We build combiner boxes for solar plants and racks for battery storage. We need our own open, single-pole fuse base for long NH knife-blade fuse links, bolted inside a locked cabinet.

1. Volume is 30,000 a year. Works cost is at most EUR 12, without link or terminal bolts.
2. It carries 400 A continuously at 1500 V DC, with a link that gives off 45 W. Temperature rise is to IEC 60269.
3. It takes NH2XL and NH3L links: blades 6 ±0.2 mm thick, 25 or 32 mm high, with 135 to 145 mm clear between the contacts. Links are changed from the front with an insulated handle, circuit dead.
4. Withdrawal force is 150 to 400 N for size 2 and 210 to 400 N for size 3. The grip must not fade with years of heat.
5. Each end takes a cable lug on one M12 bolt, centres 260 to 270 mm apart, tightened to 32 Nm. Allow 100 N of cable load square to the mounting plate.
6. It mounts on an earthed steel plate with two M10 screws, 25 mm apart lengthwise and 30 mm across.
7. Impulse withstand is 12 kV, at pollution degree 3. Insulation that carries the contacts must stand 130 °C and must not drip when it burns.
8. Poles sit side by side. Each has 330 mm length, 80 mm width and 110 mm height without its link, and weighs at most 800 g without link or terminal bolts.
9. Our clip-on covers must fit at each end. They have two round-topped ribs a side, 20 mm apart, 3 mm wide, 9 mm high and 3 mm deep, that start at the underside of the insulation.

The maker is a low-voltage switchgear firm with machining, plastics moulding, presswork, welding and assembly. It has regular suppliers for castings, extrusions, springs, plating, sheet insulation and fasteners.

# The design

## What the current, the voltage and the blade ask

- **Current.** 400 A through 70 mm² of copper is 5.7 A/mm². That is high for a free busbar, but the cable helps to cool a short clip. I aim for about that section and no joint inside the clip.
- **Voltage.** 12 kV impulse needs 14 mm through air. 1500 V at pollution degree 3, on ordinary plastics (group III), needs about 25 mm over surfaces.
- **Grip.** Four blade faces hold the link. At a friction of 0.3, 210 N needs 175 N a face.
- **Pull.** At 400 N, each end lifts with 200 N.
- **Terminal.** 32 Nm tries to turn each contact on its support.

## A steel foot with two insulating islands

| Choice | Taken | Alternative | Why it loses |
|---|---|---|---|
| Foot | folded steel channel | solid bar, 8 mm thick for sunk screw heads | 205 x 55 x 8 mm weighs 708 g of the 800 allowed |
| Contact | one twisted strip | jaws riveted to a tongue | a joint in the current path, more parts to plate; the EUR 12 decides |
| Grip | steel spring round copper jaws | copper's own spring | hot copper relaxes |
| Clip screws | from below | from above | the inner head would lie under the spring's bottom run |
| Island | thermoset | nylon | nylon creeps under hot, tight screws |

The channel is 205 x 55 x 8 mm, in 2.5 mm steel. Its feet leave 5.5 mm under the web, and the block screws' heads and washers take 4.7. The feet also stiffen it. With 200 N at each end, 64 mm beyond the panel screw, the section through both slots sees 12,800 Nmm / 77 mm³ = 166 MPa. Cables that lift with 100 N at each end, 121 mm beyond the screw, bring it to 323. That is more than soft DC01 bears, so the channel is of S420MC, which yields at 420. A flat 2.5 mm plate would see about 700 and bend. Two staggered slots, 10.5 mm wide, take the panel screws. There are also four 4 mm holes.

Two blocks, 172 mm apart, lift the clips 27 mm above the web. The clips stand 138 mm apart, with terminal centres at 267 mm.

## Turning a flat strip to face the blade

The tongue is 33 x 2.5 mm. Bent upright, it stands across the base, while the blade lies lengthwise. So a 5 mm slit divides the upright, and each half turns a quarter to become a jaw 15 mm wide.

Copper sections are 82 mm² in the tongue, 70 across a screw hole, 70 beside the slit and about 65 at the twist's waist, or 6.2 A/mm². The terminal hole leaves 49 mm², but there the lug lies on the strip and shares the current.

The tips flare by 18° to an 11 mm mouth. A shoulder inside each jaw's root stops the blade 32 mm below the tips, so a 32 mm blade ends level with them.

## Grip that the copper need not supply

The jaws are pressed parallel and 6.0 mm apart. The spring closes them to 4.9 mm at the flare, where the blade wedges them open again. On a 6.0 mm blade the copper is back in its pressed shape and adds no force, so its relaxation costs no grip.

The spring is 4 mm wire with an estimated rate of 78 N/mm a side. Each bottom corner is bent 3.8° tighter than it sits: 0.066 rad x 32 mm from the bend's middle to the tip x 78 N/mm = 165 N at rest. The blade moves each tip 0.37 mm further, which gives about 195 N.

Bending stress is 195 x 35.6 / 6.28 = 1105 MPa, and 1360 inside the corners with a curvature factor of 1.23, or about 1420 on a 6.2 mm blade. Oil-tempered silicon-chromium wire of about 1870 MPa bears that.

With no link in, two nibs above the slit butt and take part of the spring force. The spring's tips sit in seats 0.8 mm deep, and a lug keeps its bottom run from sliding outward.

## Live screw heads over earthed steel

The clip screws are live, so their heads sit in pockets 18.5 mm deep. A 2 mm pad closes the pockets against the channel.

- Over the surface: 1.7 mm beside the washer, 18.5 down the wall and about 6 to the nearest earthed insert make 26 mm.
- Through air: 13.8 mm from head to pad, plus the same 6, make about 20 mm.
- Under the outer pocket the channel ends only 0.5 mm away. A pad cut flush there would give 1.7 + 18.5 + 0.5 + 2 = 23 mm. A 3 mm tab on the pad cures that.

## Holding against the terminal spanner

Two square collars, drawn down from the tongue, carry the M5 threads and key into sockets 16 mm apart. Screws tightened to 2.5 Nm pull with about 2.5 kN each. At a friction of 0.2 they hold 8 Nm. The other 24 Nm puts 1.5 kN on each collar. Its flank alone, 6.5 x 1.2 mm, would press with 190 MPa, more than the block bears, so it beds in by a few hundredths until the screw's shank helps. Shared over 33 mm² that is 45 MPa at best.

Each block passes the torque to the channel through two 8 mm spigots. They sit off centre, so a block fits one way round only.

## Pieces, materials and tools for 30,000 a year

| Piece | Number | Material and process | What it asks of the shape |
|---|---|---|---|
| Channel | 1 | steel S420MC, progressive die, zinc plated | one thickness; 1.25 mm inside bends, the least for this steel |
| Pad | 2 | flame-retardant polycarbonate, steel-rule die | thin sheet, plain outline |
| Block | 2 | BMC (glass-filled polyester), compression moulded over inserts | 1° draft, hollows open from below |
| Clip | 2 | half-hard copper ETP, progressive die, staged twisting, silver plated | rounded corners; all cutting before plating |
| Spring | 2 | oil-tempered spring steel wire, formed, phosphated | inner radius 1.5 wire diameters |
| Insert | 4 | brass M5, bought | hexagon and grooves against turning and pull-out |
| Clip screw | 4 | M5 x 10 with captive washer, bought | ends flush with the tongue's top |
| Block screw | 4 | M5 x 16 with captive washer, bought | 10.5 mm into the insert |

## Assembly, from the jaws down

1. Pinch the jaws to their rest gap. Spread the spring against a stop, 0.8 mm a side, pass it over the lug and let it into its seats. This reaches about 1580 MPa, close to the wire's yield, so the stop matters.
2. Set the clip's collars into the block and drive its screws up through the pockets.
3. Lay the pads on the channel and stand the blocks on them.
4. Drive the block screws from under the channel.

## Check against the brief

The supple limbs and the 5.8 mm gap called for under 4, the larger collar flanks under 5 and the smaller or centred washers under 7 have yet to be drawn into the model below. All must be in it before it is released for tooling.

| Need | Verdict |
|---|---|
| 1. Cost | Not costed. The one-piece clip and the press tools serve it. Pieces, plating, assembly and the share of the tools must be added up against the EUR 12 before release. |
| 2. 400 A, temperature rise | To be tested. Each clip loses an estimated 6 W with its contact and relies on the cable for cooling. |
| 3. Links | Met: 138 mm clear between the jaws, 137 at the twists; both blade heights seat fully. The jaws open to the front, so the handle draws the link straight out. |
| 4. Withdrawal | On a 6.0 mm blade, 4 x 195 x 0.3 = 234 N; to be tested, since 210 to 400 N needs a friction of 0.27 to 0.51. Missed at the blade's limits: an estimated 105 N a face at 5.8 mm gives 126 N, and 415 N at 6.2 mm gives about 500 N. The copper limbs below the jaws must be made more supple, so that the spring, which changes by only 0.1 x 78 = 8 N a face, sets the force. The jaws must also be pressed 5.8 mm apart, not 6.0: on a blade thinner than that gap the nibs butt, and with the spring's tips 24.9 mm above them and the flare 36.5, only (195 - 8) x 24.9 / 36.5 = 128 N reaches a face. The limbs' shape has to be worked out and the pull measured on 5.8 and 6.2 mm blades; it may cost height and heat. |
| 4. Lasting grip | To be tested. On a 6.0 mm blade it rests on the steel spring; on a 6.2 mm one about half comes from the copper, which can relax. |
| 5. Terminals | Centres met, 267 mm. 32 Nm isn't shown: a collar's flank alone overloads the block with 190 MPa. The collars must get more flank before release; then they and the spigots are to be tested. The strip bears the cable load: 100 x 38.5 / 29.2 = 132 MPa at the outer screw hole, against 180 yield. The channel bears it too, even if both cables lift during a 400 N pull: 100 x 121 / 77 adds 157 MPa to its 166, above DC01's yield but within S420MC's 420. That also covers the 208 + 157 = 365 MPa of a 6.2 mm blade, but this steel costs more and is harder to bend. |
| 6. Mounting | Pattern met. The channel's 166 MPa, or about 208 at the 500 N of a 6.2 mm blade, is within the 420 at which S420MC yields. The M10 screws' torque is to be tested, as the web stands 5.5 mm off the plate. |
| 7. Insulation | Air distance met, 20 mm. Surface distance 26 mm with central washers, but with only 1 mm in hand: the gap round a washer counts in full only from 1.5 mm up, so a washer 0.2 mm off centre bridges it along its 1 mm thick rim and leaves 17.5 + 6 = 23.5 mm, a miss. The washers must be made smaller or be held central. BMC stands 150 °C and does not drip. The polycarbonate pad clamped under it can creep and is to be tested at 130 °C. Nor is it shown not to drip, as V0 allows drips that don't set cotton alight. Unless both are proved, a thermoset sheet must replace it. Impulse to be tested. |
| 8. Room and mass | Met: 295 x 55 x 96.3 mm, about 650 g. |
| 9. Covers | Met, counted from the block's underside: grooves 3.5 mm wide at the foot, 9.5 high, at least 3.6 deep, 20 apart. If the covers count from the pad's underside, the pad blocks their ribs and must be notched; the buyer has yet to say which. |

Other trade-offs: the twist upsets the strip's inner edge and must be proved at die try-out. The nibs will bed in slightly at first. To change a clip, the base must come off its plate, because the block screws are underneath.

design.py (build123d, millimetres) builds the pieces and their assembly, and ends with product, the parts list, where each made piece names the folder of its shop programs. Its other words: joins: how the copies of a body hold; springs: their two ends; order: each copy with the way it comes from, and how far; show: about six seconds of the product at work; stands: false if it is held, hung or bolted down; mounted: what a wall, door or bench holds; limbs: a latch, tab or flap that bends as part of its piece; yearly: how many are made in a year; spec: the ratings, loads, sizes and flows of such a product; tools: tool points with their payload.

FILE: design.py
"""Single-pole NH2XL / NH3L fuse base, 400 A, 1500 V DC."""
from math import degrees, hypot, radians, sin, sqrt, tan

from build123d import *


TERMINAL_PITCH = 267
CLIP_GAP = 138  # between the clips, for the NH2XL / NH3L link of IEC 60269-6
BLOCK_PITCH = 172

# Channel
CHANNEL_L, CHANNEL_W, CHANNEL_H, CHANNEL_T = 205, 55, 8, 2.5
CHANNEL_R = 1.25
SLOT_W, SLOT_RUN, SLOT_ROWS = 10.5, 16.5, 30  # NH fixing pattern, 25 x 30
SMALL_HOLE_D, SMALL_HOLE_GRID = 4, (57, 33)
SPIGOT_HOLE_D = 8.1  # for the blocks' spigots

# Pad: closes the block's pockets against the earthed channel
PAD_L, PAD_W, PAD_T, PAD_R = 36, 47, 2, 0.5
PAD_TAB_L, PAD_TAB_W = 3, 22  # under the block's overhang, for the creepage from the outer screw
PAD_HOLE_D = 8.5  # round the block's spigots

# Block
BLOCK_L, BLOCK_W, BLOCK_H = 39.5, 49.5, 25
BLOCK_CHAMFER, BLOCK_R = 4.8, 1
DRAFT = 1
GROOVE_W, GROOVE_H, GROOVE_R, GROOVE_PITCH = 3.5, 9.5, 1.5, 20
GROOVE_DEPTH = 4
POCKET_D, POCKET_FLOOR = 14, 6.5  # over 1.5 clear of the live screw heads, which leaves 25 mm of creepage to earth
SOCKET_L, SOCKET_W, SOCKET_DEPTH = 7, 6.6, 1.5  # close on the flanks of the clip's collars, which take the terminal's torque
SHANK_HOLE_D = 5.4  # drafted to 5.2 under the socket, so that the screws share it
CORING_D, CORING_H, CORING_X = 8, 17, 12
SPIGOT_D, SPIGOT_L, SPIGOT_X, SPIGOT_PITCH = 8, 4.5, -12, 29  # key the block to the channel, one way round only

# Screws (2.5 Nm) with captive conical washers, and inserts, in and under the blocks
THREAD_D, THREAD_PITCH, CLEARANCE_D = 5, 0.8, 5.5
CLIP_SCREW_X, CLIP_SCREW_L = (10, 26), 10
BLOCK_SCREW_PITCH, BLOCK_SCREW_L = 32, 16
HEAD_D, HEAD_H, HEAD_R, POINT = 9.5, 3.7, 2, 0.6
RECESS_L, RECESS_W, RECESS_DEPTH = 5, 1.1, 2.4
WASHER_D, WASHER_T = 10, 1  # pressed flat
INSERT_AF, INSERT_L, INSERT_THREAD_L = 8, 13, 11.5
INSERT_NECK_D, INSERT_NECK_L, INSERT_NECK_Z = 6.8, 2.5, (2.5, 7.5)

# Clip: x from the upright's inner face, z from the tongue's underside
CLIP_T, CLIP_W, CLIP_L, CLIP_R = 2.5, 33, 78.5, 2
TONGUE_R = 4
TERMINAL_D = 13.5  # ISO 273 clearance for the M12 bolt of a lug or bar
COLLAR_W, COLLAR_H = 6.5, 1.2  # drawn down from the tongue, squared as keys and tapped
BLADE_T = 6  # NH knife blade of IEC 60269-2, +-0.2; 25 high in size 2, 32 in size 3
JAW_GAP, JAW_W = 4.9, 15  # at the flare, as the spring closes it; without the spring the jaws stand parallel, BLADE_T apart
SLIT_W, SLIT_Z, SLIT_R = 5, 3.5, 2
NIB_Z, NIB_GAP = 15.5, 0.05  # a hairline: the nibs butt, and bear the spring while no link is in
TWIST_Z, TWIST_H, TWIST_WAIST = 14, 15, 1
TWIST_STEPS, NIB_STEPS = 24, 8  # the nibs end a third of the way up the twist
FLARE_Z, FLARE_L, FLARE_ANGLE, FLARE_R, TIP_R = 52, 9.8, 18, 3, 5
STOP_L, STOP_W, STOP_H = 6, 1.25, 4  # a shoulder swaged inside each jaw's root, on which the blade lands
SEAT_H, SEAT_R, SEAT_DEPTH = 2, 1.9, 0.8  # half round, coined for the spring's tip
LUG_X, LUG_L, LUG_W, LUG_H = 15, 4.5, 3, 3

# Spring: in its own plane, from the middle of the bottom run
WIRE_D, WIRE_R = 4, 8
SPRING_W, SPRING_H = 39.5, 37
LEG_LEAN, TIP_LEAN = 13, 45
SPRING_X, SPRING_Z, SPRING_TILT = 12, 5, 6.5
PRELOAD_ANGLE = 3.8  # each bottom corner is bent so much further than it sits: 165 N on a jaw at rest, 195 N with a blade in

PAD_X = (CHANNEL_L - PAD_L - BLOCK_PITCH) / 2  # flush with the channel's end
BLOCK_Z = CHANNEL_H + PAD_T
CLIP_Z = BLOCK_Z + BLOCK_H
JAW_Z = TWIST_Z + TWIST_H
JAW_LEAN = (BLADE_T - JAW_GAP) / 2 / (FLARE_Z - NIB_Z)  # the jaws lean in from the nibs, and lie flat on a blade
ROOT_GAP = JAW_GAP + 2 * JAW_LEAN * (FLARE_Z - JAW_Z)
TERMINAL_X = (TERMINAL_PITCH - CLIP_GAP) / 2
POCKETS = [(x - (BLOCK_PITCH - CLIP_GAP) / 2, 0) for x in CLIP_SCREW_X]
SPIGOTS = [(SPIGOT_X, side * SPIGOT_PITCH / 2) for side in (-1, 1)]
SPRING_PLACE = Pos(SPRING_X, 0, SPRING_Z) * Rot(0, -SPRING_TILT, 0)
TIP_REACH = WIRE_D / 2 * sin(radians(TIP_LEAN))  # the tip's leading corner lies so far inward of its centre, and below it
SEAT_PLACE = SPRING_PLACE * Pos(0, 0, SPRING_H - TIP_REACH)
SEAT_X, _, SEAT_Z = SEAT_PLACE.position
SEAT_Y = JAW_GAP / 2 + JAW_LEAN * (FLARE_Z - SEAT_Z) + CLIP_T
SLOTS = [(side * SLOT_RUN / 2, side * SLOT_ROWS / 2) for side in (-1, 1)]
ON_FLOOR = (Align.CENTER, Align.CENTER, Align.MIN)


def make_channel():
    with BuildPart() as channel:
        with BuildSketch(Plane.YZ) as section:
            Rectangle(CHANNEL_W, CHANNEL_H, align=(Align.CENTER, Align.MIN))
            fillet(section.vertices().group_by(Axis.Y)[-1], CHANNEL_R + CHANNEL_T)
            RectangleRounded(CHANNEL_W - 2 * CHANNEL_T, 2 * (CHANNEL_H - CHANNEL_T), CHANNEL_R, mode=Mode.SUBTRACT)
        extrude(amount=CHANNEL_L / 2, both=True)
        with BuildSketch():
            with Locations(*SLOTS):
                SlotCenterToCenter(SLOT_RUN, SLOT_W)
            with GridLocations(*SMALL_HOLE_GRID, 2, 2):
                Circle(SMALL_HOLE_D / 2)
            with GridLocations(BLOCK_PITCH, BLOCK_SCREW_PITCH, 2, 2):
                Circle(CLEARANCE_D / 2)
            with GridLocations(BLOCK_PITCH + 2 * SPIGOT_X, SPIGOT_PITCH, 2, 2):
                Circle(SPIGOT_HOLE_D / 2)
        extrude(amount=CHANNEL_H, mode=Mode.SUBTRACT)
    return channel.part


def pad_corners():
    inner, outer = PAD_X - PAD_L / 2, PAD_X + PAD_L / 2
    half = [(inner, PAD_W / 2), (outer, PAD_W / 2), (outer, PAD_TAB_W / 2), (outer + PAD_TAB_L, PAD_TAB_W / 2)]
    return [(x, -y) for x, y in half] + half[::-1]


def make_pad():
    with BuildPart() as pad:
        with BuildSketch() as outline:
            Polygon(*pad_corners(), align=None)
            fillet(outline.vertices(), PAD_R)
            with GridLocations(0, BLOCK_SCREW_PITCH, 1, 2):
                Circle(CLEARANCE_D / 2, mode=Mode.SUBTRACT)
            with Locations(*SPIGOTS):
                Circle(PAD_HOLE_D / 2, mode=Mode.SUBTRACT)
        extrude(amount=PAD_T)
    return pad.part


def make_insert():
    with BuildPart() as insert:
        with BuildSketch():
            RegularPolygon(INSERT_AF / 2, 6, major_radius=False)
        extrude(amount=INSERT_L)
        with BuildSketch(*[Plane.XY.offset(z) for z in INSERT_NECK_Z]):
            Circle(INSERT_AF)
            Circle(INSERT_NECK_D / 2, mode=Mode.SUBTRACT)
        extrude(amount=INSERT_NECK_L, mode=Mode.SUBTRACT)
        Cylinder(THREAD_D / 2, INSERT_THREAD_L, align=ON_FLOOR, mode=Mode.SUBTRACT)
    return insert.part


def block_outside():
    with BuildPart() as outside:
        with BuildSketch():
            RectangleRounded(BLOCK_L, BLOCK_W, BLOCK_R)
        extrude(amount=BLOCK_H, taper=DRAFT)
        with BuildSketch(Plane.XZ) as side:
            Rectangle(BLOCK_L, BLOCK_H, align=(Align.CENTER, Align.MIN))
            chamfer(side.vertices().group_by(Axis.Y)[-1], BLOCK_CHAMFER)
        extrude(amount=BLOCK_W, both=True, mode=Mode.INTERSECT)
        with BuildSketch(), Locations(*SPIGOTS):
            Circle(SPIGOT_D / 2)
        extrude(amount=-SPIGOT_L, taper=DRAFT)
    return outside.part


def make_block(with_inserts=True):
    outside, insert = block_outside(), make_insert()
    groove_floor = Pos(0, GROOVE_DEPTH - BLOCK_W / 2) * Rot(90 + DRAFT, 0, 0)
    with BuildPart() as block:
        add(outside)
        with BuildSketch(groove_floor, Rot(0, 0, 180) * groove_floor) as grooves:
            with GridLocations(GROOVE_PITCH, 0, 2, 1):
                Trapezoid(GROOVE_W, GROOVE_H, 90 - DRAFT, align=(Align.CENTER, Align.MIN))
            fillet(grooves.vertices().group_by(Axis.Y)[-1], GROOVE_R)
        extrude(amount=GROOVE_DEPTH + 1, mode=Mode.SUBTRACT)
        with BuildSketch(), Locations(*POCKETS):
            Circle(POCKET_D / 2)
        extrude(amount=BLOCK_H - POCKET_FLOOR, taper=DRAFT, mode=Mode.SUBTRACT)
        with BuildSketch(Plane.XY.offset(BLOCK_H - POCKET_FLOOR)), Locations(*POCKETS):
            Circle(SHANK_HOLE_D / 2)
        extrude(amount=POCKET_FLOOR, taper=DRAFT, mode=Mode.SUBTRACT)
        with BuildSketch(Plane.XY.offset(BLOCK_H - SOCKET_DEPTH)), Locations(*POCKETS):
            Rectangle(SOCKET_L, SOCKET_W)
        extrude(amount=SOCKET_DEPTH + 1, taper=-DRAFT, mode=Mode.SUBTRACT)
        with BuildSketch(), Locations((CORING_X, 0)), GridLocations(0, SPIGOT_PITCH, 1, 2):
            Circle(CORING_D / 2)
        extrude(amount=CORING_H, taper=DRAFT, mode=Mode.SUBTRACT)
        if with_inserts:
            with GridLocations(0, BLOCK_SCREW_PITCH, 1, 2):
                add(insert, mode=Mode.SUBTRACT)
                Cylinder(THREAD_D / 2, INSERT_THREAD_L, align=ON_FLOOR, mode=Mode.SUBTRACT)
    return block.part


def twist_section(step, nib):
    """Corners of the strip's level section: from the slit out along the tongue's side, round the rim and back."""
    k, half = step / TWIST_STEPS, CLIP_T / 2
    turned, rate = k * k * (3 - 2 * k), radians(90) * 6 * k * (1 - k) / TWIST_H
    width = (CLIP_W - SLIT_W) / 2 * (1 - turned**3) + JAW_W * turned**3
    reach = width - half - TWIST_WAIST * 4 * turned * (1 - turned)
    rim = half * hypot(1, reach * rate)  # the strip slopes, so a level cut is wider than it is thick
    reach = sqrt(reach**2 + half**2 - rim**2)
    axis = Vector(half, (SLIT_W + (ROOT_GAP - SLIT_W) * turned) / 2 + half, TWIST_Z + k * TWIST_H)
    corners = [axis + Vector(p).rotate(Axis.Z, -90 * turned) for p in ((half, -half), (rim, reach), (-rim, reach), (-half, -half))]
    return [Vector(CLIP_T, NIB_GAP / 2, axis.Z), *corners, Vector(0, NIB_GAP / 2, axis.Z)] if nib else corners


def twist_sections():
    return [[twist_section(step, True) for step in range(NIB_STEPS + 1)],
            [twist_section(step, False) for step in range(NIB_STEPS, TWIST_STEPS + 1)]]


def jaw_section():
    """One jaw seen along the blade: it leans in from the root to the gap, then flares out as a lead-in."""
    knee, flare = Vector(JAW_GAP / 2, FLARE_Z), Vector(0, FLARE_L).rotate(Axis.Z, -FLARE_ANGLE)
    across = Vector(CLIP_T, 0).rotate(Axis.Z, -FLARE_ANGLE)
    back = knee + Vector(CLIP_T, -CLIP_T * tan(radians(FLARE_ANGLE / 2)))
    with BuildSketch() as section:
        Polygon((ROOT_GAP / 2, JAW_Z), (ROOT_GAP / 2 + CLIP_T, JAW_Z), back, knee + flare + across, knee + flare, knee, align=None)
        fillet(section.vertices().sort_by_distance(knee)[0], FLARE_R + CLIP_T)
        fillet(section.vertices().sort_by_distance(back)[0], FLARE_R)
    return section.sketch


def blade_stop():
    """Flat on top; it runs out downward into the twist."""
    back = (ROOT_GAP + CLIP_T) / 2
    with BuildPart() as stop:
        with BuildSketch(Plane.YZ):
            Polygon((ROOT_GAP / 2 - STOP_W, JAW_Z), (ROOT_GAP / 2 - STOP_W, JAW_Z - STOP_W), (back, JAW_Z - STOP_H), (back, JAW_Z), align=None)
        extrude(amount=STOP_L)
    return stop.part


def seat_corners():
    """As x and z on the jaw, the lower two first."""
    corners = [(SEAT_PLACE * Pos(x * WIRE_D / 2, 0, z * SEAT_H / 2)).position for x, z in ((1, -1), (-1, -1), (-1, 1), (1, 1))]
    return [(corner.X, corner.Z) for corner in corners]


def make_clip():
    section, stop = jaw_section(), blade_stop()
    with BuildPart() as jaw:
        with BuildSketch(Plane.YZ):
            add(section)
        extrude(amount=JAW_W)
        with BuildSketch(Plane.XZ) as side:
            Rectangle(JAW_W, section.bounding_box().max.Y, align=Align.MIN)
            fillet(side.vertices().group_by(Axis.Y)[-1], TIP_R)
        extrude(amount=-CLIP_W, mode=Mode.INTERSECT)
        with BuildSketch(Plane.XZ.offset(SEAT_DEPTH - SEAT_Y)) as seat:
            Polygon(*seat_corners(), align=None)
            fillet(seat.vertices().sort_by(Axis.Y)[:2], SEAT_R)
        extrude(amount=CLIP_T, dir=(0, 1, 0), mode=Mode.SUBTRACT)
        for sections in twist_sections():
            loft([Face(Wire.make_polygon(corners)) for corners in sections])
        add(stop)
    with BuildPart() as clip:
        with BuildSketch(Plane.XZ):
            with BuildLine():
                FilletPolyline((CLIP_L, CLIP_T / 2), (CLIP_T / 2, CLIP_T / 2), (CLIP_T / 2, TWIST_Z), radius=CLIP_R + CLIP_T / 2)
            trace(line_width=CLIP_T)
        extrude(amount=CLIP_W / 2, both=True)
        fillet(clip.edges().filter_by(Axis.Z).group_by(Axis.X)[-1], TONGUE_R)
        add([jaw.part, jaw.part.mirror(Plane.XZ)])
        with BuildSketch(Plane.YZ), Locations((0, (SLIT_Z + NIB_Z) / 2)):
            RectangleRounded(SLIT_W, NIB_Z - SLIT_Z, SLIT_R)
        extrude(amount=CLIP_T + CLIP_R, both=True, mode=Mode.SUBTRACT)
        with Locations((TERMINAL_X, 0)):
            Hole(TERMINAL_D / 2)
        with Locations(*[(x, 0, -COLLAR_H) for x in CLIP_SCREW_X]):
            Box(COLLAR_W, COLLAR_W, COLLAR_H, align=ON_FLOOR)
            Hole(THREAD_D / 2)
        with BuildSketch(Plane.XZ):  # the lug is pushed up out of the tongue, behind the spring
            Polygon((LUG_X, CLIP_T), (LUG_X + LUG_L, CLIP_T), (LUG_X, CLIP_T + LUG_H), align=None)
        extrude(amount=LUG_W / 2, both=True)
        with Locations((LUG_X, 0)):
            Box(LUG_L, LUG_W, LUG_H / 2, align=(Align.MIN, Align.CENTER, Align.MIN), mode=Mode.SUBTRACT)
    return clip.part


def spring_corners():
    """Where the straight runs of one half meet: bottom corner, knee and tip."""
    leg, tip = tan(radians(LEG_LEAN)), tan(radians(TIP_LEAN))
    corner_y = (SPRING_W - WIRE_D) / 2 - WIRE_R + WIRE_R * tan(radians(45 + LEG_LEAN / 2))
    tip_y = SEAT_Y - SEAT_DEPTH + TIP_REACH
    knee_z = (tip_y + SPRING_H * tip - corner_y) / (tip - leg)
    return [Vector(0, corner_y, 0), Vector(0, corner_y - knee_z * leg, knee_z), Vector(0, tip_y, SPRING_H)]


def make_spring():
    half = spring_corners()
    with BuildPart() as spring:
        with BuildLine() as path:
            FilletPolyline(*half[::-1], *[Vector(0, -p.Y, p.Z) for p in half], radius=WIRE_R)
        with BuildSketch(Plane(half[2], z_dir=half[1] - half[2])):
            Circle(WIRE_D / 2)
        sweep(path=path.line)
    return spring.part


def make_screw(length):
    with BuildPart() as screw:
        with Locations((0, 0, WASHER_T)):
            Cylinder(HEAD_D / 2, HEAD_H, align=ON_FLOOR)
            Cylinder(THREAD_D / 2, length, align=(Align.CENTER, Align.CENTER, Align.MAX))
        fillet(screw.edges().sort_by(Axis.Z)[-1], HEAD_R)
        chamfer(screw.edges().sort_by(Axis.Z)[0], POINT)
        with BuildSketch(Plane.XY.offset(WASHER_T + HEAD_H)):  # cross recess
            Rectangle(RECESS_L, RECESS_W)
            Rectangle(RECESS_W, RECESS_L)
        extrude(amount=-RECESS_DEPTH, mode=Mode.SUBTRACT)
        Cylinder(WASHER_D / 2, WASHER_T, align=ON_FLOOR)
    return screw.part


ENDS = [Rot(0, 0, 180), Rot(0, 0, 0)]
BLOCKS = [end * Pos(BLOCK_PITCH / 2, 0, BLOCK_Z) for end in ENDS]
CLIPS = [end * Pos(CLIP_GAP / 2, 0, CLIP_Z) for end in ENDS]
INSERTS = [block * Pos(0, side * BLOCK_SCREW_PITCH / 2) for block in BLOCKS for side in (-1, 1)]
UNDER_WEB = [insert * Pos(0, 0, -PAD_T - CHANNEL_T) * Rot(180, 0, 0) for insert in INSERTS]
IN_POCKETS = [clip * Pos(x, 0, -POCKET_FLOOR) * Rot(180, 0, 0) for clip in CLIPS for x in CLIP_SCREW_X]

if __name__ == "__main__":
    pad, block, insert, clip, spring = make_pad(), make_block(), make_insert(), make_clip(), make_spring()
    clip_screw, block_screw = make_screw(CLIP_SCREW_L), make_screw(BLOCK_SCREW_L)
    assembly = Compound(children=[
        Location() * make_channel(),  # Channel-1
        *[place * Pos(0, 0, -PAD_T) * pad for place in BLOCKS],  # Pad
        *[place * block for place in BLOCKS],  # Block
        *[place * insert for place in INSERTS],  # Insert
        *[place * clip for place in CLIPS],  # Clip
        *[place * SPRING_PLACE * spring for place in CLIPS],  # Spring
        *[place * clip_screw for place in IN_POCKETS],  # Clip screw
        *[place * block_screw for place in UNDER_WEB],  # Block screw
    ])


def pole_end(n):
    """Builds end n aside: the spring is spread, passed over the lug and let into its seats, and the clip is screwed to the block."""
    outward, pair = 2 * n - 3, (2 * n - 1, 2 * n)
    return [
        {"group": f"clip {n}", "steps": [
            {"put": [f"Clip-{n}"]},
            {"put": [f"Spring-{n}"], "path": [[0, 0, LUG_H], [80 * outward, 0, 0]]}]},
        {"group": f"end {n}", "steps": [
            {"put": [f"Insert-{k}" for k in pair]},
            {"put": [f"Block-{n}"], "from": UP, "travel": 30},
            {"put": [f"@clip {n}"], "from": UP, "travel": 20},
            {"put": [f"Clip screw-{k}" for k in pair], "from": DOWN, "travel": 35}]}]


def bought_screw(length, finish, grams):
    return {"bought": f"pan-head screw M5x{length}, 8.8, with captive conical washer, DIN 6900-5", "material": "zinc steel", "finish": finish, "grams": grams,
            "threads": [{"male": True, "d": THREAD_D, "pitch": THREAD_PITCH, "from": [0, 0, -THREAD_PITCH], "to": [0, 0, WASHER_T - length]}]}


def on_clip(n, x, y, z):
    return list((CLIPS[n - 1] * Pos(x, y, z)).position)


def jaw_limb(name, n, side):
    """A jaw that the blade wedges outward."""
    # The twist and the slit upright do the bending, so that the flat jaw swings about the level of the nibs
    return {"name": name, "of": f"Clip-{n}",
            "box": [[-1, min(0, side * CLIP_W), JAW_Z], [JAW_W + 1, max(0, side * CLIP_W), FLARE_Z + FLARE_L]],
            "at": on_clip(n, JAW_W / 2, side * (BLADE_T + CLIP_T) / 2, NIB_Z), "axis": [side * (3 - 2 * n), 0, 0], "range": [0, JAW_SPREAD]}


UP, DOWN = [0, 0, 1], [0, 0, -1]
LINK_NEWTONS = 400  # to push the link in or pull it out, at most
JAW_SPREAD = degrees(JAW_LEAN)
JAWS = {f"jaw {n}{letter}": (n, side) for n in (1, 2) for letter, side in (("a", 1), ("b", -1))}
product = {
    "name": "NH2XL / NH3L fuse base, 400 A, 1500 V DC",
    "yearly": 30000,
    "pieces": {
        "Channel": {"folder": "channel", "material": "steel S420MC", "finish": "zinc steel"},
        "Pad": {"folder": "pad", "material": "PC V0", "finish": "#dcdcdc plastic"},
        "Block": {"folder": "block", "material": "BMC", "finish": "#c2b08a plastic"},
        "Clip": {"folder": "clip", "material": "copper ETP", "finish": "silver",
                 "threads": [{"male": False, "d": THREAD_D, "pitch": THREAD_PITCH, "from": [x, 0, -COLLAR_H], "to": [x, 0, CLIP_T]} for x in CLIP_SCREW_X]},  # half-hard, R240
        "Spring": {"folder": "spring", "material": "spring steel", "finish": "blackened steel"},  # oil-tempered wire, EN 10270-2 FDSiCr
        "Insert": {"bought": "moulded-in brass insert M5, closed, hexagon 8 x 13", "material": "brass", "finish": "brass", "grams": 3.4,
                   "threads": [{"male": False, "d": THREAD_D, "pitch": THREAD_PITCH, "from": [0, 0, 0], "to": [0, 0, INSERT_THREAD_L]}]},
        "Clip screw": bought_screw(CLIP_SCREW_L, "blackened steel", 3.6),
        "Block screw": bought_screw(BLOCK_SCREW_L, "zinc steel", 4.4),
    },
    "joins": [[f"Block-{(k + 1) // 2}", f"Insert-{k}", "overmould"] for k in range(1, 5)],
    "order": [*pole_end(1), *pole_end(2),
              {"put": ["Channel-1"]},
              {"put": ["Pad-1", "Pad-2"], "from": UP, "travel": 20},
              {"put": ["@end 1"], "from": UP, "travel": 20},
              {"put": ["@end 2"], "from": UP, "travel": 20},
              {"put": [f"Block screw-{k}" for k in range(1, 5)], "from": DOWN, "travel": 30}],
    "limbs": [jaw_limb(name, *jaw) for name, jaw in JAWS.items()],
    "springs": [{"copy": f"Spring-{n}", "from": [f"jaw {n}a", on_clip(n, SEAT_X, SEAT_Y, SEAT_Z)],
                 "to": [f"jaw {n}b", on_clip(n, SEAT_X, -SEAT_Y, SEAT_Z)]} for n in (1, 2)],
    "show": [{"move": dict.fromkeys(JAWS, spread), "seconds": 1.5} for spread in (JAW_SPREAD, 0, JAW_SPREAD, 0)],
    "spec": {
        "volts": 1500, "amps": 400, "ka": 30, "bil_kv": 12, "ip": 0,
        "watts_lost": 45,  # in the link that the base accepts; each clip adds about 6
        "size": [295, 55, 96], "grams": 650,  # without terminal bolts
        "mates": [*[[f"Clip-{n}", "NH2XL base"] for n in (1, 2)],
                  *[[f"Clip-{n}", "lug M12", on_clip(n, TERMINAL_X, 0, CLIP_T), UP] for n in (1, 2)],
                  ["Channel-1", "NH fixing slots"]],
        "swap": {"pull": UP, "live": False, "tools": True},  # the link, by its insulated handle
        "loads": [{"on": f"Clip-{n}", "newtons": LINK_NEWTONS / 2, "way": way, "at": on_clip(n, JAW_W / 2, JAW_GAP / 2, FLARE_Z)}
                  for n, way in ((1, UP), (2, DOWN))],
    },
    "stands": False,
    "mounted": ["Channel-1"],
}
